Hi, the rehab clinics we work with keep asking for a powered hand exoskeleton for people who can't open or close their left hand after a stroke. It's worn on the forearm and hand, and bends and straightens all four fingers and the thumb. The exercises are built round playing a keyboard, so I'd like it to remind people of piano keys. The therapist has to see each digit's position and driving force, the grip pressure in the palm and the muscle signals in the forearm.

One size for now, an average adult: first and second finger bones of 54 and 32 mm (the little finger is shorter, of course), fingers up to 17 mm wide at 19 mm spacing, forearm 75 to 85 mm wide. I want at least 60° at each finger's knuckle and 35° at the middle joint, 5 N at each digit, enough to hold a half-litre bottle, and a full close in 3 s. Keep it under 700 g on the arm, and let it fit our 430 x 200 x 180 mm carry case. It plugs into our control box, which holds battery, controller and stop button: 12 V, 2.5 A, eight-pin M8 lead. If the power goes, a therapist must be able to free all five digits by hand, without tools. It's used indoors, and whatever lies against the hand has to come off for washing.

We'll make about 50 a year. We're a small prototype workshop, so no moulds, and our own filament printer stops at 250 mm; anything longer goes out.

## Design

**A hinge that can't sit where the knuckle is**

Fingers 17 mm wide at 19 mm spacing leave 2 mm between them. No hinge fits between two knuckles, so every mechanism has to stand on the back of the hand and bend the finger from above. A rotary gear motor across each knuckle fails for the same reason: one strong enough is longer than 19 mm. Cables from remote motors would unload the hand, but they only pull, their sheaths add friction to the force I have to measure, and the control box has no motors in it.

I choose five linear drives lying along hand and forearm, four side by side and one at the thumb side. Each pushes the 25 mm lever of a tall arch. The arch carries an outer link, from which a post reaches a saddle on the first phalanx. A tip link goes on to a cuff at the fingertip and, on the fingers, through a short post to one on the middle phalanx. The wearer's finger closes the loops, so one drive moves several joints and the finger adapts to what it grips. A second drive per finger would control the joints separately, but at roughly 50 g each it adds 200 g and breaks the 700 g limit.

The arch is 75 mm from pivot to pivot. The thumb's arch stands out sideways and makes the whole thing about 176 mm wide; an arch 30 mm longer would take it past the case's 200.

**Force and speed from one small drive**

The drive is 104 mm from eye to eye with its rod in, and the rod travels 32 mm, which swings the arch by 80°. The rod's lever arm is 21 mm at the start, 25 at most and 17 at the end. At 40 N that gives 0.85, 1.0 and 0.68 N·m. The end cuff lies 126 mm from the arch pivot, so the smallest torque at the longest reach makes about 0.68 / 0.126 = 5.4 N before friction.

A 12 V N20 gear motor at 450 rpm turns a four-start screw of 2.44 mm lead: 7.5 × 2.44 = 18 mm/s free. A single-start screw of 0.5 mm pitch would take over 8 s for the stroke. At 60% efficiency 40 N needs 40 × 2.44 / (2π × 0.6) = 26 mN·m, a quarter of the 98 at stall, and the speed drops to 13.5 mm/s. The driver limits current to 0.38 A, about 70 N, so five drives draw 1.9 A of the box's 2.5. I size the structure for 70 N.

A 685 ball bearing takes the thrust both ways, and the motor only turns. A 100 N load cell sits between rear eye and housing; a membrane track over the tube reads the stroke. The finger drives are rolled in 12° steps to follow the arch of the hand. Both eyes are turned into line and locked, so one drive design suits every place, but for the thumb's guide and key. White snap-on covers make the keys.

The thumb works in a plane of its own, with its pins 15° from vertical. A longer guide flange stops its rod at 20 mm, before its arch meets the end of the shell's window.

**Where plastic will do and where it won't**

At fifty a year without moulds, the links are carbon-filled PLA, printed solid, with reamed pivots. An arch carries 70 N × 25 mm = 1.75 N·m. On its 7 × 8 mm section that is about 23 MPa, against the 27 I allow along the beads, so arches are printed on their side. The 13 MPa that comes back with every 40 N is still to be tested for fatigue. The outer link sees 1.75 / 0.075 = 23 N at its top and 23 × 60 = 1.4 N·m at the post. There it is 10 mm deep, and its two cheeks alone hold that at 16 MPa.

The wrist plate is different. Four rods at 70 N pass about 25 mm above its tongue: 7 N·m. Beside its long slot 23.5 × 5 mm remains, so the stress is 71 MPa. PLA would break; milled 7075 has ample margin, as it yields at about 500 MPa and bears about 160 in fatigue. The hand plate, wider and deeper, can be printed: at its neck, 63 × 7 mm, the same 7 N·m make about 14 MPa.

The forearm shell is 274 mm long, beyond our printer, so it is sintered in PA12 with a 1.6 mm wall. Housings and tubes are milled 6061, rods and eyes turned 7075, pins and shafts turned 303 stainless. Rod guides and stop rings are acetal.

Cuffs and saddles are shallow seats on the back of the digit, so only 0.5 mm tape and the glove's knit pass between the fingers. A band round the palm holds the hand plate down, and a strap through the wrist plate's windows holds the forearm. The bought sensor glove has an open back and carries the palm's pressure cells. Two EMG sensors sit on 10 mm foam, which takes up the range of forearms.

**Getting the hand out without power**

The gear motors hold their rods when power goes, so the digits have to be uncoupled from them. Unpinning each drive would take five actions. Instead one shaft carries all four finger arches and one pin the thumb's. Each is screwed into the hand plate by a knob with a 5 mm M6 neck: five turns, then pull. The arches lift off and the digits straighten with their straps still shut. At a friction of 0.12 I estimate up to 39 N for the long shaft at rated force, and 68 at the drives' limit. A finger ring would put all of that on one finger, so its knob gets a loop of 3 mm cord, 240 mm round, that takes four: 68 / 4 = 17 N each on average, though a taut cord bears mostly on the outer two, with up to 68 / 2 = 34 N each.

**Wires, building and service**

With the motor bridges on a central board, every drive would trail motor, cell and track wires. A small board under each key leaves one three-core lead for power and bus, which enters near the rear pivot, where it hardly moves. The hub board lies on foam and one screw on the wrist plate, so the tongue can bend without it. A clipped harness brings the supply from the M8 socket.

Drives are built and closed first, then each linkage is pinned to its drive. Hub and hand plate go on the wrist plate, then shell and thumb bracket. Glove and band follow, then the fingers from the little finger on, both shafts, and the thumb. A blade in its notch lifts a key off to reach board and track. The glove's plug lies under the finger drives, so for washing I draw the knuckle shaft, tip the drives up, open the saddle straps and band, and unplug the glove.

**Against the brief**

- Finger bend: about 67° at the knuckle and up to 40° at the middle joint for middle and ring finger, to be tested on hands. *Missed for the index* with the thumb strapped in: their paths cross, so the controller holds the index to 16 to 20 mm of stroke, about 33° at 20 mm. The middle finger is held to 20 mm too once the thumb's rod is out by more than 4, and middle and ring to 16 beyond 10.
- Little finger: moved by saddle and middle cuff alone, so its end joint isn't trained. It is opened only to a stroke of 5 mm, and its bend is to be tested. Nothing adjusts.
- 5 N: an estimated 5.4 N before friction; to be tested. If friction takes more than 0.4 N, the drives' rated 40 N must go up.
- Half-litre bottle: not shown. It weighs about 5 N, so a thumb at 5 N against the fingers needs a friction of 5 / (2 × 5) = 0.5. The reach round it within the controller's limits is to be worked out, and the hold tested.
- Full close in 3 s: met, 32 / 13.5 = 2.4 s at 40 N.
- Mass: my estimate is 520 g, and a tally piece by piece gives nearer 590. Either is under 700; to be weighed.
- Case: met, about 384 × 176 × 160 mm in 430 × 200 × 180.
- Supply: met, 1.9 A for the motors and 0.16 for the electronics, about 2.1 of 2.5 A.
- Release by hand: to be tested. It needs no tools, but if power fails with every drive at its limit the pull is about 68 N, which is heavy even with four fingers in the loop. The loop is to be tested at that force. Being soft, it can't turn the knob: the shaft then resists with about 68 × 1.5 = 102 N·mm, or 102 / 4 = 26 N at the rim of the smooth 8 mm stem, so the turning is to be tested too.
- Readings: met, with position and force in each drive, pressure in the glove and two EMG sensors.
- Finger width: missed. At 17 mm the 2 mm gap has to hold knit and lapped tape from both neighbours, 2 × (0.5 + 2 × 0.5) = 3 mm, so the fingers are squeezed a little.
- Forearm: met, by the foam, which is squeezed by 1 mm at 75 wide and by 5 at 85.
- Washing: met for glove, band and the digits' straps; missed for the printed cuffs, which touch bare fingers but are pinned to their links and can only be wiped. That the glove's pressure cells stand washing is to be confirmed with its maker.
- No moulds, printer length: met; our longest print is the 100 mm key, against 250.

Three weak spots remain. Only the force limit keeps a knuckle from being drawn back past straight, by 20 to 40° at worst, so limits must be set on a dummy hand first. And a pull on the supply lead straight away from the arm may yield a corner of the shell's window at about 20 N. The pull loop, too, is held by nothing but its knob: it can hang over 100 mm down beside the little finger, and catch on a moving link or the keyboard.

Next come these changes, none yet in the model that follows; all eight hold up its release:

1. A fixed stop on the hand plate that keeps each saddle from going back past straight; its strength and its room beside the arch are to be worked out.
2. Digit straps that lap only under the finger: 2 × (0.5 + 0.5) = 2 mm. Fit and hold are to be tested.
3. A liner in each cuff that comes off for washing, which needs a deeper seat.
4. Shorter outer and tip links for the little finger, worked out from its bones.
5. The buyer's answer: may fingers pass the controller's limits only with the thumb's rod in, and the index only with the thumb unstrapped too?
6. A tab of strap tape on the shell that holds the pull loop flat and opens at a tug; its place and hold are to be tested.
7. A thicker corner at the shell's window, sized for a pull on the supply lead.
8. A wider, knurled head on the long shaft's knob, like the thumb's; its room in the shell is to be worked out.

design.py (build123d, millimetres) builds the pieces and their assembly, and ends with product, the parts list, where each made piece names the folder of its shop programs. Its other words: bodies: what moves as one, the first standing still; joins: how the copies of a body hold; joints: a tree, each at 0 in the pose drawn; stops: copies that meet at the end of a range; loops: pins that close a linkage; couples: gears, screws, belts and cables; cables: drawn only; order: each copy with the way it comes from, and how far; show: about six seconds of the product at work; stands: false if it is held, hung or bolted down; mounted: what a wall, door or bench holds; yearly: how many are made in a year; spec: the ratings, loads, sizes and flows of such a product; drives: what moves each axis; tools: tool points with their payload. Part 1 of 3:

FILE: design.py
"""Five-finger hand rehabilitation exoskeleton, left hand.

Hand frame: X toward the fingertips, Y toward the little finger, Z out of the back of the hand.
Digit frame: x along the digit, y away from its back, z along its pins.
Drive frame: X along the rod from the rear pivot, Z toward the key cover.
"""

import math

from build123d import *


def polar(radius, angle):
    return Vector(radius * math.cos(math.radians(angle)), radius * math.sin(math.radians(angle)))


# Pivots
pin_d = 3
pin_length = 13
long_pin_length = 20
pin_bore = 1.6  # the link pins are hollow
pin_body, knurl_d, knurl_length = pin_d - 0.02, pin_d + 0.025, 2.2  # a straight knurl, with a drop of cyanoacrylate, keeps each pin in its plastic
press_hole = pin_d
run_hole = pin_d + 0.05
close_hole = pin_d + 0.02  # at the arch's top, whose play shows most at the cuffs
play = 0.3  # between printed faces that move
link_width = 13
tongue_width = 7
fork_gap = tongue_width + 2 * play
eye_r = 3.5
post_r = 2.9
lead_chamfer, link_chamfer = 0.3, 0.5
# Self-lubricating polymer bushes, ISO 3547 sizes, in the arches and the fingers' lugs; a flange lies between cheek and lug
bush_seat, bush_tight, bush_bore, bush_flange_d, bush_flange, bush_length, lug_bush_length = 4.5, 0.06, 3.04, 7.5, 0.75, 3, 5
felt_washer = (3.2, 5, 0.45)  # it takes up a fork's side play, and its light drag keeps the cuffs where they are put while the hand goes in
# Release: the knuckle shaft and the thumb pin are screwed into the hand plate by their knobs. They come out after five turns, and the arches then lift off.
# At a friction of 0.12 the shaft asks 23 to 39 N of its loop with all four drives at their rated force, and 68 at their limit; the thumb pin asks 25
knob_insert, knob_boss_r = (6, 7, 5), 5.5  # M6 heat-set insert: thread, outside, length
knob_pitch, knob_relief, knob_stem = 1, (4.7, 1.5), 8
shaft_pitch, shaft_thread, knob_tap, knob_drill = 0.5, 6.5, 7.3, 8.2
knob_length, pull_eye, pull_eye_z = 14, 3.5, 11
pull_cord, pull_run, pull_bend, pull_lean = 3, 88, 10.2, 27  # a loop for four fingers, 240 round; it is drawn along the shell, where nothing holds it yet
thumb_head_d, thumb_head = 12, (12.5, 16)  # knurled, and wholly beyond the shell's rim

# Arch and its lever, the same on all five digits
lever_length, lever_angle = 25, 135.5
arch_chord, arch_angle = 75, 73.5
arch_back = [(-5, 2), (-8, 12), (-11.5, 33), (-7.5, 52), (3.5, 66)]
arch_front = [(3, 1), (-0.5, 12), (-3, 33), (0.5, 48.5), (9, 60.5)]
arch_end_angle = 22
hub_r = 4.3
arch_start_angle, cheek_rise, cheek_angle, cheek_blend = 108, 17.5, 111, 2.5

# Finger linkage: the same on all four, for phalanges of 54 and 32; a shorter finger is moved by saddle and middle cuff alone
finger_pitch = 19
finger_y = [(k - 1.5) * finger_pitch for k in range(4)]
knuckle = Vector(246.5, 3)
drive_tilt = 14
drive_rolls = [12 * k - 9 for k in range(4)]  # the keys follow the arch of the hand
link_reach, link_nose, link_tilt = 60, 27, -36.5
link_bend, link_curl = 14, 8
link_depth = 10
hood_r, hood_rise = 4.3, 0.8  # the outer link closes over the tip link's tongue
post_length, post_angle = 42.5, 240
short_post_length, short_post_angle = 20, 246
tip_post = Vector(10, -5)
tip_dip = Vector(18, -5.5)
tip_crest = Vector(25, -2.5)
tip_foot = Vector(31, -20)
tip_slot = (5.4, 6)
tip_ways, thumb_tip_ways = (-34.5, -37), (-30, -29)  # the ways that the lower and upper edge of the tip link's tongue point
saddle_tilt, middle_tilt, end_tilt = 7, 5, 2

# Thumb linkage, in a plane that falls toward the tip
thumb_fall, thumb_offset = 15, -12.5
thumb_knuckle = Vector(210, 43.5)
thumb_drive_tilt = 6.5
thumb_reach, thumb_nose, thumb_link_tilt = 55, 24, -24
thumb_post_angle = 248
thumb_tip_dip = Vector(13, -4.5)
thumb_tip_crest, thumb_tip_round = Vector(24, -3.5), 1  # its end is square
thumb_tip_foot = Vector(7, -23.5)
thumb_saddle_tilt, thumb_end_tilt = 13, -3  # with its rod in, a straight thumb lies in both saddle and cuff

# Swing of the free pivots, positive as the digit closes, but negative at the top
# With a finger in the cuffs a post turns 45 on its saddle, and has room for 55. With empty cuffs it lies down on the saddle and takes it along.
top_swing = (-35, 10)
post_swing = (-30, 72)
tip_swing, thumb_tip_swing = (-10, 63), (-10, 55)
# With its rod held, a linkage keeps one free motion. The stops of short post and cuffs end it before a middle or end joint is 5 past straight.
short_post_swing = (-3, 8)
middle_swing, end_swing = (-11, 15), (-5, 25)
cuff_land = -3.2  # the floor of a cuff's fork, which the two toes of its link meet
toe_outline = [(0, -2.5, 0), (2.5, cuff_land, 0), (4.7, cuff_land, 0.7), (4.7, -2, 0.7), (1.5, 2, 0)]

# Cuffs, straps and glove
cuff_width = 17
seat_r, seat_wall, rim_r, cuff_side = 11.5, 2.2, 0.7, 1.6
cuff_crown, cuff_seat = -5, -11.3
fork_flare = 3.5
cuff_rows = [(-8, 1, 1.5), (-7, 0.35, 0.5), (-5.5, 0, 0), (8.5, 0, 0), (11.3, 0.9, 1.2), (13, 3, 2.9)]  # x, how much narrower a side, how much higher the seat
saddle_crown, saddle_seat, saddle_land = -5.2, -9.8, -3.4
saddle_rows = [(-9.5, 1.3, 0.9), (-8, 0.35, 0.3), (-6, 0, 0), (13, 0, 0), (17, 0.8, 0.4), (19, 2.4, 1)]
saddle_band = (-5.5, 9.5, -3.7, -8)  # rear, front, crown, lower edge
pin_ring = (4.2, 5.4, 0.3)
strap_t, strap_gap, strap_sag, tunnel_mouth, tunnel_lip, tunnel_round = 0.5, 0.1, 0.2, 7, 0.35, 0.7  # low-profile back-to-back tape, its loops toward the skin
strap_pitch = strap_t + strap_gap
strap_x, strap_width, strap_turns = 1.5, 12, 3
saddle_strap_x, saddle_strap_end = 2, 4
band_x, band_y, band_slot = 257, 28, 2  # between the thumb's web and the knuckles
band_flanks, band_z, band_r, band_neck = (-32.5, 27.5), -18, 6.5, -9.3  # round the palm
arm_strap_x, arm_strap_width, arm_coil, arm_coil_bends = 103.4, 20, (3, -17), 9
stall_r, stall_tip, stall_flare = 8, 21, 14
saddle_pin = Vector(24, stall_r - saddle_seat)  # from the wearer's knuckle
thumb_saddle_pin = Vector(12, stall_r - saddle_seat)
stall_root = (10, 9.3)
cloth, knit = 1, 0.5
glove_vent = [(200, -19, 0), (243, -6, 2), (243, 0, 2), (200, 11, 0)]  # the glove's back opens for hand and wrist
web_length, web_r, web_rise = 24, 4, 8  # the palm falls in between the fingers
cell_d, cell_pitch, stall_cells = 1, 5, (8, 2)
palm_cells = [(x, y) for x in range(208, 269, cell_pitch) for y in range(-18, 34, cell_pitch) if y < 12 + (x - 204) / 3 and (y > -10 or x > 245)]
palm_rows = [(204, -27, 19, -35, -19.5, 2.6), (217, -33, 24, -35, -13, 2.6), (231, -38, 30, -34, -7, 2.9), (245, -41, 35, -32, -5.9, 3.4), (259, -41, 37.5, -29.5, -6.1, 4.4)]
palm_front = (10.3, 38.5, 7)
thenar_rows = [(206, -15, -28, 8, 5), (217, -22, -31, 13, 11), (228, -28, -36, 13.5, 17), (239, -33, -42, 11.5, 17.5)]  # x, y, z, half width, half height

# Drive
drive_length = 104
stroke = 32  # 80 at the arch; the wearer's knuckle then bends 70, and the middle joint up to 40
thumb_stroke = 20  # a longer guide stops it before the arch meets the end of its window
stroke_margin = 0.5  # the controller keeps each rod so far inside its stops
# The thumb closes across the fingers' paths. With its rod out so far at most, index, middle, ring and little finger may close so far,
# and every cuff and link then stays 3 from the other digit. The index goes further only with the thumb unstrapped and its rod in.
stroke_limits = {4: (20, stroke, stroke, stroke), 10: (18, 20, stroke, stroke), thumb_stroke: (16, 16, 16, stroke)}
rear_eye_d, rear_eye_end = 7, 4.5
cell_body_d, cell_stud, cell_studs = 10, 2.5, (2.6, 3.5)  # rear and front
cell_clear, cell_nut = 2.6, (2.5, 5, 1.25)  # the cell turns in a plain hole until its eye stands right, and a nut inside locks it; ISO 4035 M2.5
housing_rear, housing_front = 8, 44
housing_width, housing_bottom, housing_top = 15, -9.5, 7
housing_bevel, tube_bevel = 1.5, 2.5
pocket_rear, pocket_front, pocket_r = 9.5, 39, 1.5
motor_width, motor_height, motor_can, motor_gears, motor_face = 12, 10, 15, 9, 37.5
motor_back, motor_boss = motor_face - motor_gears - motor_can, (5, 1.2)
stop_x, stop_top = motor_back - 0.1, -3.8  # a step in the floor stops the motor's end cap, with its tabs 3 short of the wall
motor_shaft_d, motor_shaft_length, motor_tab = 3, 4.5, 4  # the shaft is cut down from its stock 10
pocket_width, pocket_floor = motor_width + 0.1, -motor_height / 2 - 0.05
ledge_ends, ledge_width = (pocket_rear - 0.5, pocket_front + 0.5), 13.2
sump_ends, sump_width, sump_r, sump_floor = (20, 38), 9, 3, housing_bottom + 1.2
key_notch_width, key_notch_x, set_screw_x, set_screw_length = 4, 40.8, 40.4, 2.5
lead_slot_width, lead_slot_rear, lead_slot_length = 3, 9.1, 9.5
cell_lead, cell_lead_hole = (-5.4, 3.9), 1.2  # beside the cell; its lead has slack for half a turn
snap_low, snap_high, snap_depth, snap_end, snap_runout = 4.6, 5.6, 0.45, 35, 8
bearing_bore, bearing_d, bearing_width, bearing_x = 5, 11, 5, 43  # 685
bearing_pilot = bearing_d + 0.05
flange_front, tube_front, tube_size, tube_chamfer = 51, 98, 12, 3
case_screws = [(-5.8, 5.3), (5.8, 5.3), (-5, -7.7), (5, -7.7)]
case_screw_d, case_screw_length, case_clear, case_thread, case_drill = 1.6, 10, 1.8, 3.6, 4.2
tube_bore = 9.5
ring_bore, ring_flange = 7.6, 0.5
coupling_d, coupling_rear, coupling_journal, coupling_room = 6.8, 38.4, 4.8, 8.5
screw_d, screw_lead, screw_length, screw_rear = 3.18, 2.44, 45, 43.3  # 1/8 inch, four starts
screw_end_d, screw_end_pitch, screw_end_length = 3, 0.5, 7.4
sleeve_d, sleeve_length, sleeve_tight = 5, 5.5, 0.03  # the screw's own bronze nut
piston_rear, piston_length, piston_d = 51, 7, tube_bore - 0.1
nut_stud, nut_stud_pitch, nut_stud_length, nut_bore = 5, 0.5, 6.2, 3.3
relief_d, relief_width = 4.3, 1.2
rod_d, rod_bore_depth, eye_nose = 6.5, 33, 3.3
stem_d = rod_d - 0.15  # half of this play goes as the guide is pressed in
rod_rear = piston_rear + piston_length
lock_nut_size = (3, 5.5, 1.5)  # ISO 4035 M3: thread, flats, height
rod_end, eye_shoulder, eye_stud_end, eye_relief = -5, -2.5, -9.5, (2.3, 1)  # from the eye's middle; the eye is turned into line, and a nut locks it
tommy_d, tommy_z = 1.5, -14.5  # holds the rod while its threads are tightened
guide_d, guide_tight, guide_barb, guide_nose = 8.5, 0.06, 0.15, 1
bore_front = rod_rear + stroke + 1
wiper_x, wiper_slot, wiper_run = piston_rear + 4.5, 2.5, stroke + 1
track_length, track_width, track_t = 40, 6, 0.5
track_x = wiper_x + stroke / 2 + 1
backing_t, backing_width, backing_ends, backing_ear = 1.5, 6.6, (52.3, 97.3), (47.5, 55, 4.5)  # the ear: rear, front, side
backing_top, track_face, tube_pad = housing_top + backing_t, housing_top - track_t, 93
track_screws, track_screw_length, track_head, track_sink = [(49.7, 2.3), (95.2, 0)], 3.5, 3, 3.6  # ISO 7046 M1.6
wiper_foot = sleeve_d / 2 + 0.2
key_width, key_hem, key_top, key_wall, key_room = 17.4, 4.4, 10, 1.2, 9
key_span, thumb_key_span = (4.5, 104.5), (6.7, 99.6)
key_corner, key_round, key_lip, key_play = 3, 2.6, 6.8, 0.15
barb_rear, barb_length, barb_height, key_stop, key_rest = 23, 6, 0.3, flange_front + 2.8, tube_front - 3
barb_relief, pry_notch = (20, 2.2), (4, 0.8)  # length, height
relief_r = 1.8  # the skirts bend across their layers, so their roots are round
lead_d, wire_d, tail_t = 2, 0.6, 0.2
lead_x, lead_y, lead_under, lead_bend = 10.6, 4.2, housing_bottom - 1.3, 6.5  # in the pocket's corner, clear of nut, boss and tabs
grommet_from, grommet_to = -4, 45  # it lines the whole depth of the floor
cell_grommet = (wire_d + 0.1, cell_lead_hole + 0.1, 2)
ledge_x, ledge_length = sum(ledge_ends) / 2, ledge_ends[1] - ledge_ends[0]
driver_x, driver_length, driver_width, driver_t = 25.5, ledge_length - 0.2, ledge_width - 0.2, 0.8  # x of the layout's zero

# Wrist plate
plate_under, plate_t = -19, 3.5
plate_top = plate_under + plate_t
frame_rear, frame_bar, frame_sides, frame_rib = 87, 4.5, (-27.5, 23), (0.5, 5.5)
bridge_rear, bridge_front = 115, 145
upstand_radial, upstand_ulnar, upstand_top = -41, 36.5, -1.3
radial_bend, ulnar_bend, inner_bend, upstand_corner, ulnar_corner_r = 4, 8, 4, 2, 6
radial_upstand_front, ulnar_upstand_front = 140, 131.3
tongue_sides, tongue_front = (-25.5, 3), 216
tongue_rear, tongue_top = radial_upstand_front + 0.25, plate_under + 5  # it is thicker than the bridge
plate_corner, window_corner, frame_corner = 3, 1.5, 1  # the inside corners are round
frame_windows = [(frame_sides[0] + frame_bar, frame_rib[0]), (frame_rib[1], frame_sides[1] - frame_bar)]
seat_rear, seat_top, seat_root, ramp_x, ramp_angle = 193.2, -8, 1.5, 203, 30  # the tongue ends over the glove in a seat for the hand plate
slot_y, slot_ends, slot_width = -10.5, (122, 180), 5
cluster_x, cluster_y, cluster_d = (122, 132.5), (-2, 7.5, 14), 2.6
lug_length, lug_t = 6.4, 2
lug_y = [y + side * (fork_gap + lug_t) / 2 for y in finger_y for side in (-1, 1)][:-1]
spare_hole_step = 6
neck_screws = [(196.5, -16), (196.5, -6.5), (211, -21), (211, -1.5)]  # ISO 4762 M2.5
neck_clear, neck_bore, neck_grip, neck_insert = 2.7, 5, 3.5, (2.5, 3.5, 5.7)
bracket_screws = [(122, -4.5), (135, -5.5)]
bracket_dowels, dowel_d, dowel_length = [(128.5, -9), (137, -10.5)], 2, 8  # ISO 2338
dowel_seat, dowel_depth = dowel_d - 0.02, 5.3
clip_d, clip_groove, clip_t, clip_groove_width = 6, 2.3, 0.6, 0.65  # DIN 6799 2.3
hub_x, hub_length, hub_width, hub_corner, hub_t, hub_lift = 170, 42, 28.5, 2, 0.8, 1  # all its parts are surface-mounted on top
hub_liner_t = 0.5
hub_y = sum(tongue_sides) / 2
hub_hole, hub_boss_d, hub_thread = (-17.5, -5.5), 5, 3.8  # one screw and a foam pad, so that the tongue bends without the board
hub_boss, hub_z = (hub_x + hub_hole[0], hub_y + hub_hole[1]), tongue_top + hub_lift
# Its sockets, as (x, y of the mouth, the way it looks): JST SH for the drives and sensors, Molex Pico-Lock for the control box
hub_ports = {"index": (-1.5, -13.5, -90), "middle": (5.5, -13.5, -90), "ring": (-1.5, 13.5, 90), "little": (-8.6, 13.5, 90), "thumb": (-8.5, -13.5, -90),
             "glove": (13, -13.5, -90), "emg": (-16.2, 13.5, 90), "box": (11, 13.5, 90)}
drive_socket, sensor_socket, supply_socket = (5, 4.3, 2.9), (6, 4.3, 2.9), (15.75, 6.1, 2)  # width, depth, height
socket_wall, plug_out = 0.5, 2

# Hand plate and thumb bracket
hand_rear, hand_front, hand_top, hand_t = 221, 270, -2.5, 3
hand_radial, hand_ulnar = (-52, -27, 22), (43.5, -21, 12)  # side, lower edge, radius
hand_skirt, hand_notch = -15, (229, 248, -11)
neck_rear, neck_front, neck_top = seat_rear - 0.5, 238, 0
neck_side = [(neck_rear, seat_top), (tongue_front + 1, seat_top), (227, hand_top - hand_t), (neck_front, hand_top - hand_t), (neck_front, hand_top), (230, neck_top), (205, neck_top), (neck_rear, -1)]
neck_plan = [(neck_rear, tongue_sides[0], 0), (207, -39.5, 0), (hand_rear, -39.5, 0), (neck_front, -30, 0), (neck_front, 24, 0), (hand_rear, 24, 0), (neck_rear, tongue_sides[1], 0)]
lobe_r, lobe_gap, lobe_depth = 6, 2, 8
knuckle_lug_width, knuckle_lug_r, lug_foot = tongue_width - 2 * bush_flange - 0.4, 4.2, 4.3
thumb_fork = (link_width + 2 * play, 20)  # inside and outside of the two lugs that carry the thumb pin's ends
knuckle_knob_y, thumb_knob_offset = finger_y[-1] + link_width / 2 + 2 * play, thumb_fork[0] / 2  # where the knobs' bosses begin
wing_ends, wing_foot = [(204, 32.5), (229, 47)], -54
wing_rows = [(-42, 5), (-7, 0), (10, 0)]  # along the thumb's pins, and how much thicker it is there
bracket_ear, bracket_nose = (-12.8, -8.3), 3.8
bracket_rear, bracket_base, bracket_cheek, bracket_foot, foot_t = 85.5, 38, 3.4, -upstand_radial, 8.5
ear_outline = [(bracket_rear, bracket_base, 0), (110, bracket_base, 0), (110, bracket_foot, 0), (116, bracket_foot, 0), (116, bracket_foot + foot_t, 0), (104, 53, 6), (bracket_rear, 53, 3)]
foot_top, foot_nose = 1.5, (4, 108)  # its thickness at the rear, and where it is full
foot_outline = [(91, foot_top, 0), (91, -1.5, 0), (111, -8, 0), (radial_upstand_front, -14.5, 1), (radial_upstand_front, foot_top, 2)]
ear_hole_step, push_hole = 6.5, 2

# Shell: at each x, the outer face from the thumb side over the back to the little-finger side
shell_wall = 1.6
shell_rear = 1
shell_rows = {
    1: [(-60, -66), (-61, -44), (-53, -24), (-37, -11), (-10, -5), (14, -8), (30, -18), (39, -38)],
    26: [(-63, -66), (-64, -45), (-54.5, -24), (-38, -11), (-10, -4.5), (14.5, -7), (30.5, -17), (40.5, -38)],
    51: [(-64, -66), (-64.5, -45), (-55, -24), (-38, -11), (-10, -4), (14.5, -6.5), (31, -15.5), (41, -38)],
    76: [(-62, -66), (-62, -43), (-52, -22), (-36.5, -10.5), (-10, -3.5), (15, -5.5), (32, -14.5), (42, -38)],
    101: [(-58.5, -66), (-59.5, -40.5), (-50, -20), (-36.5, -9.5), (-10, -2.5), (15.5, -4.5), (33.5, -13.5), (42, -38)],
    126: [(-54, -66), (-57.5, -37), (-49, -17), (-37.5, -7), (-10, -0.5), (16.5, -2.5), (36, -12), (43, -38)],
    151: [(-50.5, -66), (-57, -34), (-49, -12.5), (-39, -2.5), (-10, 4.5), (18, 2.5), (38.5, -8.5), (46.5, -38)],
    176: [(-48, -66), (-58, -32), (-51.5, -8.5), (-40, 3.5), (-10, 9.5), (20, 7.5), (40.5, -3.5), (51.5, -38)],
    201: [(-47, -66), (-59, -30.5), (-53, -6), (-39.5, 7), (-10, 12.5), (20, 11.5), (42.5, 0), (54.5, -38)],
    226: [(-47.5, -66), (-59, -29), (-53, -3.5), (-38.5, 10), (-10, 13), (20, 12), (43, 2), (55, -38)],
    251: [(-49.5, -66), (-59.5, -28), (-53, -3.5), (-36.5, 9.5), (-10, 11), (20, 9.5), (43, 1), (54.5, -38)],
    276: [(-53, -66), (-61, -28), (-52, -7), (-33, 2), (-10, 2.5), (20, 1), (44, -4.5), (52, -38)],
}
radial_rim = [(1, -44), (9, -55), (40, -61), (65, -56), (88, -49), (120, -44), (148, -47), (175, -53), (200, -57), (228, -57)]
thumb_notch = [(234.5, -56, 4), (233, -46, 8), (229.5, -38, 6), (231, -15, 6), (250, -15, 5), (250, -30, 3), (275, -29, 3), (271, 3, 0), (271, 20, 0)]
ulnar_rim = [(1, -34), (60, -33), (120, -29), (180, -24), (245, -22)]
ulnar_corner = (271, -5)
knob_notch = [(1, 37.5, 1.5), (1, 46, 3), (-1, 46, 3), (-1, 37.5, 1.5)]  # round the knuckle shaft's knob
finger_window = [(112, -43, 0), (142, -43, 0), (142, -40, 0), (180, -40, 0), (262.5, -36.5, 5), (262.5, 37.5, 5),
                 *[(knuckle.X + side * (knob_boss_r + 0.8), y, r) for side, y, r in knob_notch], (112, 37.5, 3)]
thumb_window = [(83, -2, 3), (142, 8, 0), (142, -13, 2), (196, -27, 0), (221, -32, 3), (218, -54, 5), (186, -48, 0), (130, -34, 0), (83, -22, 8)]
band_bevel = [(260, 4.4), (270, 10.6), (260, 10.6)]  # the arches close over it
rib_depth = 4
shell_rib = [(250, -51, 0), (269.5, -51, 0), (269.5, 32, 0), (255, 32, 0), (255, -39, 0), (250, -39, 0)]
front_screws = [(266.5, side * finger_pitch) for side in (-1, 1)]
rear_screws = [(frame_rear + 3, frame_sides[0] + 3), (frame_rear + 3, frame_sides[1] - 3)]
shell_screws = front_screws + rear_screws
boss_d, insert_hole, insert_length = 6.5, 3, 3  # M2 heat-set inserts
screw_clear, screw_sink = 2.4, 4.6  # ISO 10642 M2
# One EMG sensor lies over the extensors and one over the flexors; a forearm of 75 to 85 squeezes their foam by 1 to 5
emg_size, emg_pad_t, emg_x, emg_seats = (22, 12, 4), 10, 26, [(14, -13.5, -28), (-60.5, -49.5, 82)]  # y, z, roll
tether, tether_d, bulkhead_r, bulkhead_t = Vector(9, 26, -26.5), 8, 6.5, 4  # M8 panel socket, IEC 61076-2-104
# The socket's bulkhead runs out under the shell's crown, and a gusset braces it against a side pull on the lead
bulkhead_lean, bulkhead_root, bulkhead_end, bulkhead_bend = 30, 13, (-20, 36), (12, 15)  # the bend: place, radius
gusset_offset, gusset_t, gusset_foot, gusset_end = 7.5, 2, -4, (35, 8)  # clear of the nut's spanner and of the EMG pad
tether_nose, tether_flange, tether_thread, tether_tail, tether_flats, tether_nut_t = 7, 2, 7, 11, 10, 2.5
harness_d, clip_wall, clip_length = 3.6, 1.2, 5
harness_clip, emg_clip, flexor_clip = Vector(64, 17, -12.5), Vector(64, 10.5, -9.5), Vector(8, -28, -12.5)
flexor_way = Vector(0, 3, 1).normalized()

STAND = Plane(origin=(0, 0, -shell_rear), x_dir=(0, 0, 1), z_dir=(-1, 0, 0)).location
thumb_normal = Vector(-math.sin(math.radians(thumb_fall)), 0, -math.cos(math.radians(thumb_fall)))
thumb_plane = Plane(origin=thumb_normal * thumb_offset, x_dir=thumb_normal.cross(Vector(0, -1, 0)) * -1, z_dir=thumb_normal)
lever_pin = polar(lever_length, lever_angle)
arch_pin = polar(arch_chord, arch_angle)


class Digit:
    """Where the pivots of one digit lie, in its own plane."""

    def __init__(self, name, plane, roll=0, thumb=False):
        self.name, self.plane, self.roll, self.thumb = name, plane, roll, thumb
        self.base = thumb_knuckle if thumb else knuckle
        self.drive_tilt = thumb_drive_tilt if thumb else drive_tilt
        self.link_tilt = thumb_link_tilt if thumb else link_tilt
        self.post_angle = thumb_post_angle if thumb else post_angle
        self.saddle_tilt = thumb_saddle_tilt if thumb else saddle_tilt
        self.end_tilt = thumb_end_tilt if thumb else end_tilt
        self.tip_swing = thumb_tip_swing if thumb else tip_swing
        self.tip_ways = thumb_tip_ways if thumb else tip_ways
        self.lever = self.base + lever_pin
        self.rear = self.lever - polar(drive_length, self.drive_tilt)
        self.top = self.base + arch_pin
        self.post = self.top + polar(thumb_reach if thumb else link_reach, self.link_tilt)
        self.tip = self.post + polar(thumb_nose if thumb else link_nose, self.link_tilt + link_bend)
        self.saddle = self.post + polar(post_length, self.post_angle)
        self.joint = self.saddle - (thumb_saddle_pin if thumb else saddle_pin).rotate(Axis.Z, self.saddle_tilt)
        self.short_post = self.tip + tip_post
        self.middle = self.short_post + polar(short_post_length, short_post_angle)
        self.end = self.tip + (thumb_tip_foot if thumb else tip_foot)

    def at(self, point, angle=0, z=0):
        return STAND * self.plane.location * Location((point.X, point.Y, z), (0, 0, angle))

    def drive(self, x=0, y=0, z=0):
        return self.at(self.rear, self.drive_tilt) * Rot(-90 - self.roll, 0, 0) * Pos(x, y, z)

    def axial(self, x, y=0, z=0):
        return self.drive(x, y, z) * Rot(0, 90, 0)

    def eye(self, x):
        return self.axial(x) * Rot(0, 0, self.roll)


fingers = [Digit(name, Plane.XZ.offset(-y), roll) for name, y, roll in zip(("index", "middle", "ring", "little"), finger_y, drive_rolls)]
thumb = Digit("thumb", thumb_plane, thumb=True)
digits = [*fingers, thumb]
rear_pivot = fingers[0].rear
rear_shaft_span = (upstand_radial + 0.3, upstand_ulnar)
rear_clip_y = lug_y[4] - (lug_t + clip_t) / 2 - 0.2  # a lug stops the shaft one way, the thumb bracket the other
knuckle_shaft_span = (finger_y[0] - link_width / 2 - 2, knuckle_knob_y + shaft_thread)
thumb_pin_span = (-thumb_fork[1] / 2, thumb_knob_offset + shaft_thread)
knob_seats = [(Vector(knuckle.X, knuckle_knob_y, knuckle.Y), Vector(0, 1, 0)), (thumb_plane.from_local_coords(thumb_knuckle + (0, 0, thumb_knob_offset)), thumb_normal)]
emg_planes = [Plane((emg_x, y, z), x_dir=(1, 0, 0), z_dir=Vector(0, 0, 1).rotate(Axis.X, roll)) for y, z, roll in emg_seats]


# Sketches and bodies that several pieces share
def bar(a, b, r):
    """A round-ended bar from a to b."""
    with BuildSketch() as sketch:
        SlotCenterPoint((Vector(a) + Vector(b)) / 2, b, 2 * r)
    return sketch.sketch


def swing(centre, r, first, last, reach=30):
    """The room that a bar of half depth r needs to swing from one direction to another; its flanks are the stops."""
    one, other = centre + polar(r, first - 90), centre + polar(r, last + 90)
    with BuildSketch() as sketch:
        Polygon(one, one + polar(reach, first), centre + polar(1.4 * reach, (first + last) / 2), other + polar(reach, last), other, align=None)
        with Locations(centre):
            Circle(r + play)
    return sketch.sketch


def rounded(corners, plane=Plane.XY):
    """A polygon of (u, v, corner radius)."""
    with BuildSketch(plane) as sketch:
        Polygon(*[c[:2] for c in corners], align=None)
        for u, v, r in corners:
            if r:
                fillet(sketch.vertices().sort_by_distance((u, v, 0))[0], r)
    return sketch.sketch


def cheeks(sketch, inner=tongue_width, outer=link_width):
    """The sketch as two plates, one on each side of the middle."""
    return [Solid.extrude(face.moved(Pos(0, 0, side * inner / 2)), (0, 0, side * (outer - inner) / 2)) for face in sketch.faces() for side in (1, -1)]


def oval(plane, a, b, fullness=2.0, count=16):
    """A closed section with half axes a and b; 2 is an ellipse, 6 nearly square."""
    full = lambda t: math.copysign(abs(t) ** (2 / fullness), t)
    turns = [2 * math.pi * (k + 0.5) / count for k in range(count)]
    points = [plane.from_local_coords((a * full(math.cos(t)), b * full(math.sin(t)))) for t in turns]
    return Wire([Edge.make_spline(points, periodic=True, parameters=list(range(count + 1)))])


def across(x, y=0, z=0):
    return Plane((x, y, z), x_dir=(0, 1, 0), z_dir=(1, 0, 0))


def shell_curves(depth):
    """The shell's section at each x, that far under its outer face."""
    curves, middle = [], [Vector(p) for p in shell_rows[151]]
    knots = [sum((b - a).length for a, b in zip(middle[:k], middle[1:k + 1])) for k in range(len(middle))]
    for x, row in shell_rows.items():
        points = [Vector(x, y, z) for y, z in row]
        face = Edge.make_spline(points, parameters=knots)
        curves.append(Edge.make_spline([p + face.tangent_at(p).cross(Vector(1, 0, 0)) * depth for p in points], parameters=knots))
    return curves


def shell_layer(outer, inner):
    """What lies between two depths under the shell's outer face."""
    return Solid.make_loft([Wire([a, Edge.make_line(a @ 1, b @ 1), b, Edge.make_line(b @ 0, a @ 0)]) for a, b in zip(shell_curves(outer), shell_curves(inner))])


def countersunk(plane, length):
    """The hole of an M2 countersunk screw that goes in along the plane's normal."""
    with BuildPart() as hole:
        with BuildSketch(Plane(plane.origin, plane.x_dir, plane.y_dir * -1)):
            Polygon((0, 0), (screw_sink / 2, 0), (screw_clear / 2, (screw_sink - screw_clear) / 2), (screw_clear / 2, length), (0, length))
        revolve(axis=Axis(plane.origin, plane.z_dir))
    return hole.part


def drilled(start, way, d, depth):
    return Solid.make_cylinder(d / 2, depth, Plane(start, z_dir=way))


def lead_in(start, way, d):
    return Solid.make_cone(d / 2 + lead_chamfer, d / 2, lead_chamfer, Plane(start, z_dir=way))


def turned(*profile):
    """A piece of revolution about Z through (diameter, z)."""
    with BuildPart() as piece:
        with BuildSketch(Plane.XZ):
            Polygon(*[(d / 2, z) for d, z in profile])
        revolve(axis=Axis.Z)
    return piece.part


# Frame
def shell_seat(x):
    return hand_top if x > hand_rear else plate_top


def cable_clip(centre, way, d):
    """A lug that hangs from the shell, with an eye that a lead snaps into"""
    with BuildPart() as lug:
        with BuildSketch(Plane(centre, x_dir=(0, 0, 1), z_dir=way)):
            add(bar((0, 0), (12, 0), d / 2 + clip_wall))
            Circle(d / 2 + 0.1, mode=Mode.SUBTRACT)
            Rectangle(d + clip_wall, 0.8 * d, align=(Align.MAX, Align.CENTER), mode=Mode.SUBTRACT)
        extrude(amount=clip_length / 2, both=True)
    return lug.part


def make_shell():
    # Sintered in nylon, being too long for the printer that lays the carbon-filled PLA
    with BuildPart() as rib:  # under the band in front of the knuckles
        with BuildSketch(Plane.XY.offset(hand_skirt)):
            add(rounded(shell_rib))
        extrude(amount=30, dir=(0, 0, 1))
        add(shell_layer(shell_wall / 4, rib_depth), mode=Mode.INTERSECT)
    with BuildPart() as bosses:
        for x, y in shell_screws:
            add(drilled((x, y, shell_seat(x)), (0, 0, 1), boss_d, 20))
        for seat in emg_planes:
            with BuildSketch(seat):
                RectangleRounded(emg_size[0] + 1, emg_size[1] + 1, 2)
            extrude(amount=12)
        bulkhead = across(*tether).rotated((bulkhead_lean, 0, 0))
        with BuildSketch(bulkhead):
            add(rounded([(-bulkhead_r, -bulkhead_r, bulkhead_r), (bulkhead_root, -bulkhead_r, 0), (bulkhead_root, bulkhead_end[1], 0), (*bulkhead_end, 0), (-bulkhead_r, *bulkhead_bend)]))
            Circle(tether_d / 2 + 0.15, mode=Mode.SUBTRACT)
        extrude(amount=bulkhead_t)
        with BuildSketch(Plane(tether, x_dir=(1, 0, 0), z_dir=bulkhead.y_dir).offset(gusset_offset)):
            Polygon((bulkhead_t, gusset_foot), gusset_end, (bulkhead_t, gusset_end[1]), align=None)
        extrude(amount=gusset_t)
        add([cable_clip(harness_clip, (1, 0, 0), harness_d), cable_clip(emg_clip, (1, 0, 0), lead_d), cable_clip(flexor_clip, flexor_way, lead_d)])
        add(Solid.make_loft([Wire([c, Edge.make_line(c @ 1, c @ 0)]) for c in shell_curves(shell_wall / 2)]), mode=Mode.INTERSECT)
    with BuildPart() as shell:
        add(shell_layer(0, shell_wall))
        add(rib.part)
        add(bosses.part)
        with BuildSketch(Plane.XZ):
            with BuildLine():
                Spline(*radial_rim)
                Polyline(radial_rim[-1], (radial_rim[-1][0], -80), (radial_rim[0][0], -80), radial_rim[0])
            make_face()
            add(rounded([(radial_rim[-1][0], -80, 0), (*radial_rim[-1], 0), *thumb_notch, (290, 20, 0), (290, -80, 0)]))
        extrude(amount=80, dir=(0, -1, 0), mode=Mode.SUBTRACT)
        with BuildSketch(Plane.XZ):
            with BuildLine():
                Spline(*ulnar_rim)
                Spline(ulnar_rim[-1], ulnar_corner, tangents=((1, 0), (0, 1)))
                Polyline(ulnar_corner, (ulnar_corner[0], 20), (290, 20), (290, -80), (ulnar_rim[0][0], -80), ulnar_rim[0])
            make_face()
        extrude(amount=80, dir=(0, 1, 0), mode=Mode.SUBTRACT)
        extrude(rounded(finger_window), amount=25, both=True, mode=Mode.SUBTRACT)
        with BuildSketch(Plane.XZ):
            Polygon(*band_bevel)
        extrude(amount=finger_y[-1] + link_width / 2 + 1, both=True, mode=Mode.SUBTRACT)
        extrude(rounded(thumb_window, Plane.XZ.offset(bracket_base - 1)), amount=40, dir=(0, -1, 0), mode=Mode.SUBTRACT)
        for x, y in shell_screws:
            add(drilled((x, y, shell_seat(x)), (0, 0, 1), insert_hole, insert_length + 2), mode=Mode.SUBTRACT)
        add(drilled(*knob_seats[0], knob_stem + 4, 2 * knob_length), mode=Mode.SUBTRACT)  # blunts the notch under the knob
    return shell.part


plate_outline = [(frame_rear, frame_sides[0], frame_corner), (bridge_rear, frame_sides[0], plate_corner), (bridge_rear, upstand_radial, 0), (bridge_front, upstand_radial, 0),
                 (bridge_front, tongue_sides[0], plate_corner), (tongue_front, tongue_sides[0], 0), (tongue_front, tongue_sides[1], 0), (bridge_front, tongue_sides[1], plate_corner),
                 (bridge_front, upstand_ulnar, 0), (bridge_rear, upstand_ulnar, 0), (bridge_rear, frame_sides[1], plate_corner), (frame_rear, frame_sides[1], frame_corner)]


def make_wrist_plate():
    """In aluminium, since its tongue takes the moment of the four finger drives: 7 N m and 71 MPa at their peak."""
    inner = upstand_ulnar - plate_t
    with BuildPart() as plate:
        extrude(rounded(plate_outline, Plane.XY.offset(plate_under)), amount=plate_t, dir=(0, 0, 1))
        # The bridge turns up at both sides
        for y, front, corner in ((upstand_radial, radial_upstand_front, upstand_corner), (inner, ulnar_upstand_front, ulnar_corner_r)):
            side = [(bridge_rear, plate_top, 0), (front, plate_top, 0), (front, upstand_top, upstand_corner), (bridge_rear, upstand_top, corner)]
            extrude(rounded(side, Plane.XZ.offset(-y)), amount=plate_t, dir=(0, 1, 0))
        bend = [(inner - inner_bend - 1, plate_top - 1, 0), (inner + 1, plate_top - 1, 0), (inner + 1, plate_top + inner_bend + 1, 0), (inner, plate_top + inner_bend + 1, 0),
                (inner, plate_top, inner_bend), (inner - inner_bend - 1, plate_top, 0)]
        extrude(rounded(bend, Plane.YZ.offset(bridge_rear)), amount=ulnar_upstand_front - bridge_rear, dir=(1, 0, 0))
        section = [(upstand_radial, plate_under, radial_bend), (upstand_ulnar, plate_under, ulnar_bend), (upstand_ulnar, 0, 0), (upstand_radial, 0, 0)]
        extrude(rounded(section, Plane.YZ), amount=tongue_front, dir=(1, 0, 0), mode=Mode.INTERSECT)
        with Locations((tongue_rear, hub_y, plate_top)):
            Box(seat_rear - tongue_rear, tongue_sides[1] - tongue_sides[0], tongue_top - plate_top, align=(Align.MIN, Align.CENTER, Align.MIN))
        # Seat for the hand plate, and the ramp that clears the glove
        seat = [(seat_rear - 2, plate_top - 1, 0), (tongue_front, plate_top - 1, 0), (tongue_front, seat_top, 0), (seat_rear, seat_top, 0), (seat_rear, tongue_top, seat_root), (seat_rear - 2, tongue_top, 0)]
        extrude(rounded(seat, Plane.XZ.offset(-tongue_sides[0])), amount=tongue_sides[1] - tongue_sides[0], dir=(0, 1, 0))
        with BuildSketch(Plane.XZ):
            Polygon((ramp_x, plate_under), (ramp_x + 20, plate_under), Vector(ramp_x, plate_under) + polar(20, ramp_angle))
        extrude(amount=50, both=True, mode=Mode.SUBTRACT)
        # Lugs beside the drives' rear eyes and a boss for the hub board
        with BuildSketch(Plane.XY.offset(plate_top)):
            with Locations([(rear_pivot.X, y) for y in lug_y]):
                Rectangle(lug_length, lug_t)
        extrude(amount=upstand_top - plate_top)
        add(drilled((*hub_boss, tongue_top), (0, 0, 1), hub_boss_d, hub_lift))
        add(drilled((*hub_boss, hub_z), (0, 0, -1), 2, hub_thread + 0.6), mode=Mode.SUBTRACT)
        # Windows for the forearm strap, adjusting slot and hole cluster
        for low, high in frame_windows:
            window = [(x, y, window_corner) for x, y in ((frame_rear + frame_bar, low), (bridge_rear, low), (bridge_rear, high), (frame_rear + frame_bar, high))]
            extrude(rounded(window, Plane.XY.offset(plate_under)), amount=plate_t, dir=(0, 0, 1), mode=Mode.SUBTRACT)
        with BuildSketch(Plane.XY.offset(plate_under)):
            with Locations((sum(slot_ends) / 2, slot_y)):
                SlotOverall(slot_ends[1] - slot_ends[0], slot_width)
            with Locations([(x, y) for x in cluster_x for y in cluster_y]):
                Circle(cluster_d / 2)
        extrude(amount=tongue_top - plate_under, mode=Mode.SUBTRACT)
        add(drilled((rear_pivot.X, upstand_radial, rear_pivot.Y), (0, 1, 0), run_hole, 80), mode=Mode.SUBTRACT)
        add(drilled((rear_pivot.X - spare_hole_step, upstand_ulnar, rear_pivot.Y), (0, -1, 0), pin_d, plate_t + 1), mode=Mode.SUBTRACT)
        for x, y in neck_screws:
            add([drilled((x, y, seat_top), (0, 0, -1), neck_clear, neck_grip), drilled((x, y, seat_top - neck_grip), (0, 0, -1), neck_bore, 10)], mode=Mode.SUBTRACT)
        for x, y in rear_screws:
            add(countersunk(Plane((x, y, plate_under)), plate_t), mode=Mode.SUBTRACT)
        for places, d in ((bracket_screws, 2), (bracket_dowels, dowel_seat)):
            add([drilled((x, upstand_radial, z), (0, 1, 0), d, plate_t + 1) for x, z in places], mode=Mode.SUBTRACT)
    return plate.part


def make_hand_plate():
    """The saddle on the back of the hand, with the five arch pivots."""
    (y0, z0, r0), (y1, z1, r1) = hand_radial, hand_ulnar
    back = lambda t, low: rounded([(y0 + t, low, 0), (y1 - t, low, 0), (y1 - t, hand_top - t, r1 - t), (y0 + t, hand_top - t, r0 - t)])
    notch_rear, notch_front, notch_top = hand_notch
    with BuildPart() as wing:
        a, b = (Vector(p) for p in wing_ends)
        inward = (b - a).normalized().rotate(Axis.Z, -90)
        for offset, extra in wing_rows:
            with BuildSketch(thumb_plane.offset(offset)):
                Polygon(a - inward * extra, a + inward * hand_t, b + inward * hand_t, b - inward * extra)
        loft(ruled=True)
        with BuildSketch(Plane.XY.offset(hand_skirt)):  # gusset
            Polygon((hand_rear, y0), (notch_rear, y0), (notch_rear, neck_plan[1][1]), (hand_rear, neck_plan[1][1]))
        extrude(amount=-hand_skirt, dir=(0, 0, 1))
        with BuildSketch(Plane.YZ.offset(neck_rear)):
            add(back(0.5, wing_foot))
        extrude(amount=notch_rear - neck_rear, mode=Mode.INTERSECT)
    with BuildPart() as neck:  # back to the wrist plate's seat
        with BuildSketch(Plane.XZ):
            Polygon(*neck_side)
        extrude(amount=50, both=True)
        extrude(rounded(neck_plan), amount=20, both=True, mode=Mode.INTERSECT)
    with BuildPart() as plate:
        with BuildSketch(Plane.YZ.offset(hand_rear)):
            add(back(0, z0))
        extrude(amount=hand_front - hand_rear)
        with BuildSketch(Plane.XZ.offset(-knuckle_knob_y)):  # boss for the knuckle shaft's knob
            add(bar(knuckle, (knuckle.X, hand_top - hand_t), knob_boss_r))
        extrude(amount=-knob_insert[2])
        extrude(Plane.YZ.offset(hand_rear) * back(hand_t, z0), amount=hand_front - hand_rear, dir=(1, 0, 0), mode=Mode.SUBTRACT)
        radial = [(hand_rear, hand_skirt, 0), (notch_rear, hand_skirt, 0), (notch_rear, notch_top, 2), (notch_front, notch_top, 4), (notch_front, z0, 4), (hand_front, z0, 4), (hand_front, 0, 0)]
        near, far = ((hand_rear + hand_front + side * lobe_gap) / 2 for side in (-1, 1))
        ulnar = [(hand_rear, z1, lobe_r), (near, z1, lobe_r), (near, z1 + lobe_depth, 0.9), (far, z1 + lobe_depth, 0.9), (far, z1, lobe_r), (hand_front, z1, lobe_r), (hand_front, 0, 0)]
        for side, outline in ((-1, radial), (1, ulnar)):
            with BuildSketch(Plane.XZ):
                Polygon((hand_rear - 1, -40), (hand_front + 1, -40), (hand_front + 1, 0), (hand_rear - 1, 0))
                add(rounded([(hand_rear, 0, 0), *outline]), mode=Mode.SUBTRACT)
            extrude(amount=60, dir=(0, side, 0), mode=Mode.SUBTRACT)
        add(neck.part)
        add(wing.part)
        for digit in digits:
            down, rise, heel, lean = (-60, 8, 9.5, 122) if digit.thumb else (-90, 7, lug_foot, 95)
            with BuildSketch(mode=Mode.PRIVATE) as lug:
                with Locations(digit.base):
                    Circle(knuckle_lug_r)
                Polygon(digit.base + polar(knuckle_lug_r, down + 95), digit.base + polar(knuckle_lug_r, down - lean), *[digit.base + polar(rise, down) + polar(w, down + turn) for w, turn in ((heel, -90), (lug_foot, 90))])
            extrude(digit.plane * lug.sketch, amount=knuckle_lug_width / 2, both=True)
            reach = (thumb_fork[1] if digit.thumb else link_width) / 2
            if digit.thumb:
                add([digit.plane * cheek for cheek in cheeks(lug.sketch, *thumb_fork)])
                add(drilled(*knob_seats[1], 2 * knob_boss_r, knob_insert[2]))
            add(drilled(digit.plane.from_local_coords(digit.base + (0, 0, -reach)), digit.plane.z_dir, run_hole if digit.thumb else bush_seat, 2 * reach), mode=Mode.SUBTRACT)
        add([drilled(*seat, *knob_insert[1:]) for seat in knob_seats], mode=Mode.SUBTRACT)
        with BuildSketch(Plane.XY.offset(hand_top)):  # for the palm strap
            with Locations([(band_x, side * band_y) for side in (-1, 1)]):
                RectangleRounded(strap_width + 1, band_slot, 0.5)
        extrude(amount=-hand_t, mode=Mode.SUBTRACT)
        for x, y in neck_screws:
            add(drilled((x, y, seat_top), (0, 0, 1), neck_insert[1], 10), mode=Mode.SUBTRACT)
        for x, y in front_screws:
            add(countersunk(Plane((x, y, hand_top - hand_t)), hand_t), mode=Mode.SUBTRACT)
    return plate.part


def make_thumb_bracket():
    with BuildPart() as bracket:
        with BuildSketch(Plane.XZ.offset(bracket_foot)):
            add(rounded(foot_outline))
        extrude(amount=foot_t)
        with BuildSketch():
            rear, face = foot_outline[0][0], upstand_radial - foot_t
            Polygon((rear, upstand_radial - foot_nose[0]), (rear, face), (foot_nose[1], face), align=None)
        extrude(amount=20, both=True, mode=Mode.SUBTRACT)
        with BuildSketch(thumb_plane.offset(bracket_ear[0])):
            add(rounded(ear_outline))
        extrude(amount=bracket_ear[1] - bracket_ear[0])
        # Fork for the drive's rear eye
        with BuildSketch(thumb_plane.offset(bracket_ear[1])):
            front, top = thumb.rear.X + bracket_nose, ear_outline[-1][1]
            add(rounded([(bracket_rear, bracket_base, 0), (front, bracket_base, 0), (front, top, bracket_nose), ear_outline[-1]]))
        extrude(amount=fork_gap / 2 + bracket_cheek - bracket_ear[1])
        with BuildSketch(thumb_plane):
            with Locations(thumb.rear - Vector(0, rear_eye_d / 2 + 0.5)):
                Rectangle(2 * rear_eye_d, 2 * rear_eye_d, align=(Align.CENTER, Align.MIN))
        extrude(amount=fork_gap / 2, both=True, mode=Mode.SUBTRACT)
        for step, d, depth in ((0, press_hole, long_pin_length), (ear_hole_step, pin_d, bracket_ear[1] - bracket_ear[0])):
            add(drilled(thumb_plane.from_local_coords(thumb.rear + (step, 0, bracket_ear[0])), thumb_normal, d, depth), mode=Mode.SUBTRACT)
        for x, z in bracket_screws:
            add(countersunk(Plane((x, upstand_radial - foot_t, z), x_dir=(1, 0, 0), z_dir=(0, 1, 0)), foot_t), mode=Mode.SUBTRACT)
        add([drilled((x, upstand_radial, z), (0, -1, 0), dowel_d, dowel_depth) for x, z in bracket_dowels], mode=Mode.SUBTRACT)
        add(drilled((rear_pivot.X, upstand_radial, rear_pivot.Y), (0, -1, 0), push_hole, foot_t), mode=Mode.SUBTRACT)  # to push the rear shaft out
    return bracket.part


def plain_shaft(span):
    length, end = span[1] - span[0], pin_d - 2 * lead_chamfer
    return turned((0, 0), (end, 0), (pin_d, lead_chamfer), (pin_d, length - lead_chamfer), (end, length), (0, length))


def make_rear_shaft():
    with BuildPart() as shaft:
        add(plain_shaft(rear_shaft_span))
        with Locations((0, 0, rear_clip_y - rear_shaft_span[0] - clip_groove_width / 2)):
            add(ring(clip_groove, clip_d, clip_groove_width), mode=Mode.SUBTRACT)
    return shaft.part


def make_knuckle_shaft():
    """It leads with z = 0; its other end is threaded M3 for its knob."""
    return plain_shaft(knuckle_shaft_span)


def make_thumb_pin():
    return plain_shaft(thumb_pin_span)


knob_shoulder = knob_insert[2]
knob_thread = knob_shoulder - knob_relief[1]

knob_neck = [(0, 0), (knob_insert[0] - 1.2, 0), (knob_insert[0], 0.6), (knob_insert[0], knob_thread), (knob_relief[0], knob_thread), (knob_relief[0], knob_shoulder), (knob_stem, knob_shoulder)]
release_knob_profile = [*knob_neck, (knob_stem, knob_length - 0.5), (knob_stem - 1, knob_length), (0, knob_length)]
thumb_knob_profile = [*knob_neck, (knob_stem, thumb_head[0]), (thumb_head_d - 1, thumb_head[0]), (thumb_head_d, thumb_head[0] + 0.5), (thumb_head_d, thumb_head[1] - 0.5),
                      (thumb_head_d - 1, thumb_head[1]), (0, thumb_head[1])]


def knob_body(profile):
    """Its M6 neck screws into the hand plate up to the shoulder, and is tapped for its pin."""
    with BuildPart() as knob:
        add(turned(*profile))
        for d, depth in ((pin_d, knob_tap), (pin_d - shaft_pitch, knob_drill)):
            add(drilled((0, 0, 0), (0, 0, 1), d, depth), mode=Mode.SUBTRACT)
    return knob.part


def make_release_knob():
    with BuildPart() as knob:
        add(knob_body(release_knob_profile))
        add(drilled((-knob_stem, 0, pull_eye_z), (1, 0, 0), pull_eye, 2 * knob_stem), mode=Mode.SUBTRACT)
    return knob.part


def make_thumb_knob():
    return knob_body(thumb_knob_profile)


# Linkage
def pivot_holes(*holes):
    """Reamed holes with a lead-in at each mouth: pins are pressed into the forks and run in the tongues."""
    mouth = lambda d: (tongue_width if d in (run_hole, close_hole) else link_width) / 2
    return [turned((0, -mouth(d)), (d + 2 * lead_chamfer, -mouth(d)), (d, lead_chamfer - mouth(d)), (d, mouth(d) - lead_chamfer), (d + 2 * lead_chamfer, mouth(d)), (0, mouth(d))).moved(Pos(p)) for p, d in holes]


def make_arch():
    """The input link; its forked lever takes the rod."""
    with BuildPart() as arch:
        with BuildSketch():
            with BuildLine():
                back = Spline(*arch_back, arch_pin + polar(eye_r, arch_end_angle + 90), tangents=(polar(1, arch_start_angle), polar(1, arch_end_angle)))
                front = Spline(*arch_front, arch_pin + polar(eye_r, arch_end_angle - 90), tangents=(polar(1, arch_start_angle), polar(1, arch_end_angle)))
                ThreePointArc(back @ 1, arch_pin + polar(eye_r, arch_end_angle), front @ 1)
                Line(back @ 0, front @ 0)
            make_face()
        extrude(amount=tongue_width / 2, both=True)
        with BuildSketch():
            Circle(knuckle_lug_r + 0.6)
        extrude(amount=tongue_width, both=True, mode=Mode.SUBTRACT)
        with BuildSketch(mode=Mode.PRIVATE) as lever:
            add(bar((0, 0), lever_pin, eye_r))
            add(bar((0, 0), polar(cheek_rise, cheek_angle), hub_r))
            fillet(lever.vertices().sort_by_distance(polar(cheek_rise, (lever_angle + cheek_angle) / 2))[0], cheek_blend)
        add(cheeks(lever.sketch))
        add(pivot_holes((Vector(), bush_seat), (lever_pin, press_hole), (arch_pin, close_hole)), mode=Mode.SUBTRACT)
    return arch.part


def link_pivots(reach, nose):
    return Vector(), Vector(reach, 0), Vector(reach, 0) + polar(nose, link_bend)


def outer_link(reach, nose, tilt, post_at, tongue_ways, span):
    """From the arch to the tip link, with a pocket for the post and a hood over the tip link's tongue."""
    top, post, tip = link_pivots(reach, nose)
    end = link_bend + link_curl
    hood, ways = tip + polar(hood_rise, end + 90), ((1, 0), polar(1, end))
    with BuildPart() as link:
        with BuildSketch():
            with BuildLine():
                upper = Spline((0, eye_r), (reach / 2, eye_r - 0.3), post + (0, link_depth / 2), tip + polar(hood_r, end + 90) - polar(2 * hood_r, end), hood + polar(hood_r, end + 90), tangents=ways)
                lower = Spline((0, -eye_r), (reach / 2, -eye_r - 0.8), post - (0, link_depth / 2), hood + polar(hood_r, end - 90), tangents=ways)
                ThreePointArc(upper @ 1, hood + polar(hood_r, end), lower @ 1)
                ThreePointArc(upper @ 0, (-eye_r, 0), lower @ 0)
            make_face()
        extrude(amount=link_width / 2, both=True)
        chamfer(link.faces().filter_by(Plane.XY).edges(), link_chamfer)
        arch_way = arch_end_angle + 180 - tilt
        for room in (swing(top, eye_r, arch_way + top_swing[0], arch_way + top_swing[1] + 20),
                     swing(post, post_r, post_at - tilt - post_swing[1], post_at - tilt - post_swing[0]),
                     swing(tip, eye_r, tongue_ways[0] - tilt - span[1], tongue_ways[1] - tilt - span[0])):
            extrude(room, amount=fork_gap / 2, both=True, mode=Mode.SUBTRACT)
        with Locations(top):  # blunts the web's edge
            Box(2 * post_r, link_width, fork_gap, mode=Mode.SUBTRACT)
        add(pivot_holes((top, press_hole), (post, press_hole), (tip, press_hole)), mode=Mode.SUBTRACT)
    return link.part


def make_outer_link():
    return outer_link(link_reach, link_nose, link_tilt, post_angle, tip_ways, tip_swing)


def make_thumb_link():
    return outer_link(thumb_reach, thumb_nose, thumb_link_tilt, thumb_post_angle, thumb_tip_ways, thumb_tip_swing)


def toes(foot, tilt, span):
    """The stops of a cuff that stands at that tilt: each toe lies flat on the cuff's land at one end of the span"""
    with BuildSketch() as sketch:
        for side, end in zip((1, -1), span):
            with Locations(Location(foot, tilt - end)):
                add(rounded([(side * x, y, r) for x, y, r in toe_outline[::side]]))
    return sketch.sketch


def tip_link(spine, knee, foot, tilt, cuff_tilt, end_round=None):
    """A tongue in the outer link, a full-width back along the spine, and a leg down to the last cuff."""
    path = Edge.make_spline(spine)
    depths = [eye_r, *[eye_r - 0.2] * (len(spine) - 2), post_r]
    sides = [[p + path.tangent_at(p).rotate(Axis.Z, turn) * r for p, r in zip(spine, depths)] for turn in (90, -90)]
    with BuildPart() as link:
        with BuildSketch() as back:
            with BuildLine():
                upper, lower = Spline(*sides[0]), Spline(*sides[1])
                if end_round:
                    Line(upper @ 1, lower @ 1)
                else:
                    ThreePointArc(upper @ 1, spine[-1] + path % 1 * post_r, lower @ 1)
                ThreePointArc(upper @ 0, path % 0 * -eye_r, lower @ 0)
            make_face()
            if end_round:
                fillet(back.vertices().sort_by(Axis.X)[-2:], end_round)
        extrude(amount=link_width / 2, both=True)
        chamfer(link.faces().filter_by(Plane.XY).edges(), link_chamfer)
        end = tilt + link_bend + link_curl
        add(cheeks(swing(Vector(), hood_r + hood_rise - play, end + 180 + tip_swing[0], end + 180 + tip_swing[1]), outer=link_width + 1), mode=Mode.SUBTRACT)
        for sketch in (bar(knee, foot, post_r - 0.1), toes(foot, cuff_tilt, end_swing)):
            extrude(sketch, amount=tongue_width / 2, both=True)
        add(pivot_holes((Vector(), run_hole), (foot, run_hole)), mode=Mode.SUBTRACT)
    return link.part


def make_tip_link():
    with BuildPart() as link:
        add(tip_link([Vector(), tip_post, tip_dip, tip_crest], tip_crest, tip_foot, link_tilt, end_tilt))
        extrude(swing(tip_post, post_r, short_post_angle - short_post_swing[1], short_post_angle - short_post_swing[0]), amount=fork_gap / 2, both=True, mode=Mode.SUBTRACT)
        with BuildSketch():  # the pocket is open at the top
            with Locations(tip_post + (0.5, 0)):
                Rectangle(*tip_slot, align=(Align.CENTER, Align.MIN))
        extrude(amount=fork_gap / 2, both=True, mode=Mode.SUBTRACT)
        add(pivot_holes((tip_post, press_hole)), mode=Mode.SUBTRACT)
    return link.part


def make_thumb_tip_link():
    return tip_link([Vector(), thumb_tip_dip, thumb_tip_crest], thumb_tip_dip, thumb_tip_foot, thumb_link_tilt, thumb_end_tilt, thumb_tip_round)


def post_link(length, *extras):
    with BuildPart() as post:
        with BuildSketch():
            add([bar((0, 0), (length, 0), post_r), *extras])
        extrude(amount=tongue_width / 2, both=True)
        chamfer(post.faces().filter_by(Plane.XY).edges(), 0.4)
        add(pivot_holes((Vector(), run_hole), (Vector(length, 0), run_hole)), mode=Mode.SUBTRACT)
    return post.part


def make_post():
    return post_link(post_length)


def make_short_post():
    return post_link(short_post_length, toes(Vector(short_post_length, 0), middle_tilt - short_post_angle, middle_swing))


def pin_profile(length):
    """A pin that leads with z = 0 and is knurled at its other end."""
    start, end = length - lead_chamfer - knurl_length, length - lead_chamfer
    return [(0, 0), (pin_body - 2 * lead_chamfer, 0), (pin_body, lead_chamfer), (pin_body, start - 0.2), (knurl_d, start), (knurl_d, end), (knurl_d - 2 * lead_chamfer, length), (0, length)]


def make_pin():
    with BuildPart() as pin:
        add(turned(*pin_profile(pin_length)))
        add(drilled((0, 0, 0), (0, 0, 1), pin_bore, pin_length), mode=Mode.SUBTRACT)
    return pin.part


def make_long_pin():
    return turned(*pin_profile(long_pin_length))


# Cuffs, straps and glove
def cuff_plane(x):
    return Plane((x, 0, 0), x_dir=(0, 0, -1), z_dir=(1, 0, 0))


def over_seat(seat, height, side):
    """The point that lies so high over a seat and so far to one side."""
    return Vector(side, seat - seat_r + math.sqrt((seat_r + height) ** 2 - side ** 2))


def cuff_section(x, half_width, crown, seat):
    """Half an ellipse on short sides, with round rims and the seat between them."""
    rim = over_seat(seat, rim_r, half_width - rim_r)
    lip = rim + (Vector(0, seat - seat_r) - rim).normalized() * rim_r
    hip = rim.Y + min(cuff_side, (crown - rim.Y) / 4)
    with BuildSketch(cuff_plane(x)) as section:
        with BuildLine():
            EllipticalCenterArc((0, hip), half_width, crown - hip, 0, arc_size=180)
            for side in (-1, 1):
                Line((side * half_width, hip), (side * half_width, rim.Y))
                TangentArc((side * half_width, rim.Y), (side * lip.X, lip.Y), tangent=(0, -1))
            ThreePointArc((-lip.X, lip.Y), (0, seat), lip)
        make_face()
    return section.sketch


def cuff_body(rows, crown, seat, land):
    """A shell on the digit's back that thins toward both ends, with a fork on top."""
    sections = [cuff_section(x, cuff_width / 2 - narrower, crown, seat + higher) for x, narrower, higher in rows]
    with BuildPart() as cuff:
        loft(sections[:3])
        extrude(sections[2], amount=rows[3][0] - rows[2][0], dir=(1, 0, 0))
        loft(sections[3:])
        with BuildSketch(mode=Mode.PRIVATE) as lug:
            Circle(eye_r)
            Polygon((eye_r, 0), (-eye_r, 0), (-eye_r - fork_flare, seat + 1), (eye_r + fork_flare, seat + 1), align=None)
        extrude(lug.sketch, amount=link_width / 2, both=True)
        with Locations((0, land)):
            Box(cuff_width, cuff_width, fork_gap, align=(Align.CENTER, Align.MIN, Align.CENTER), mode=Mode.SUBTRACT)
        with BuildSketch(mode=Mode.PRIVATE) as groove:
            Circle(pin_ring[1] / 2)
            Circle(pin_ring[0] / 2, mode=Mode.SUBTRACT)
        add(cheeks(groove.sketch, link_width - 2 * pin_ring[2]), mode=Mode.SUBTRACT)
        add(pivot_holes((Vector(), press_hole)), mode=Mode.SUBTRACT)
    return cuff.part


def tunnel_rim(seat, layers):
    """The middle of the round edge that a strap leaves its tunnel over."""
    return over_seat(seat, seat_wall / 2, cuff_width / 2 - layers * strap_pitch - seat_wall / 2)


def tunnel(x, width, seat, layers):
    """The strap's way through a cuff: it runs over the seat's wall, so that it draws that wall onto the digit"""
    rim = tunnel_rim(seat, layers)
    with BuildPart() as way:
        with BuildSketch(cuff_plane(x)) as section:
            with Locations((0, seat - seat_r)):
                Circle(seat_r + seat_wall + max(layers * strap_pitch + play, 2 * tunnel_round + 0.1))
            with Locations([(side * (tunnel_mouth + 2), seat) for side in (-1, 1)]):
                Rectangle(4, 2 * seat_r)
            fillet(section.vertices().sort_by_distance((0, seat + seat_wall))[:2], tunnel_lip)
            SlotArc(Edge.make_three_point_arc((-rim.X, rim.Y), (0, seat + seat_wall / 2), rim), seat_wall, mode=Mode.SUBTRACT)
        extrude(amount=width / 2 + tunnel_round + 0.2, both=True)
        fillet(way.faces().filter_by(Plane.YZ).edges(), tunnel_round)
    return way.part


def make_cuff():
    with BuildPart() as cuff:
        add(cuff_body(cuff_rows, cuff_crown, cuff_seat, cuff_land))
        add(tunnel(strap_x, strap_width, cuff_seat, strap_turns), mode=Mode.SUBTRACT)
    return cuff.part


def make_saddle():
    """The long cuff, with a raised band under its fork."""
    rear, front, crown, edge = saddle_band
    with BuildPart() as saddle:
        add(cuff_body(saddle_rows, saddle_crown, saddle_seat, saddle_land))
        with BuildSketch(cuff_plane(rear)):
            with Locations((0, edge)):
                Ellipse(cuff_width / 2 - 0.1, crown - edge)
                Rectangle(cuff_width, cuff_width, align=(Align.CENTER, Align.MAX), mode=Mode.SUBTRACT)
        extrude(amount=front - rear, dir=(1, 0, 0))
        add(tunnel(saddle_strap_x, strap_width, saddle_seat, 1), mode=Mode.SUBTRACT)
    return saddle.part


def wound(*posts):
    """The middle of a tape that is led round posts (u, v, radius), turning left where the radius is positive; its two ends have none.
    Each straight is given as (start, end, radius of the bend that follows, its angle)."""
    runs = []
    for (*a, ra), (*b, rb) in zip(posts, posts[1:]):
        step = Vector(*b) - Vector(*a)
        heading = math.degrees(math.atan2(step.Y, step.X) - math.asin((rb - ra) / step.length))
        runs.append((Vector(*a) + polar(ra, heading - 90), Vector(*b) + polar(rb, heading - 90), rb, heading))
    turn = lambda r, first, second: math.copysign(math.copysign(1, r) * (second - first) % 360, r)
    return [(a, b, abs(r), turn(r, heading, after[3])) for (a, b, r, heading), after in zip(runs, runs[1:])] + [(*runs[-1][:2], 0, 0)]
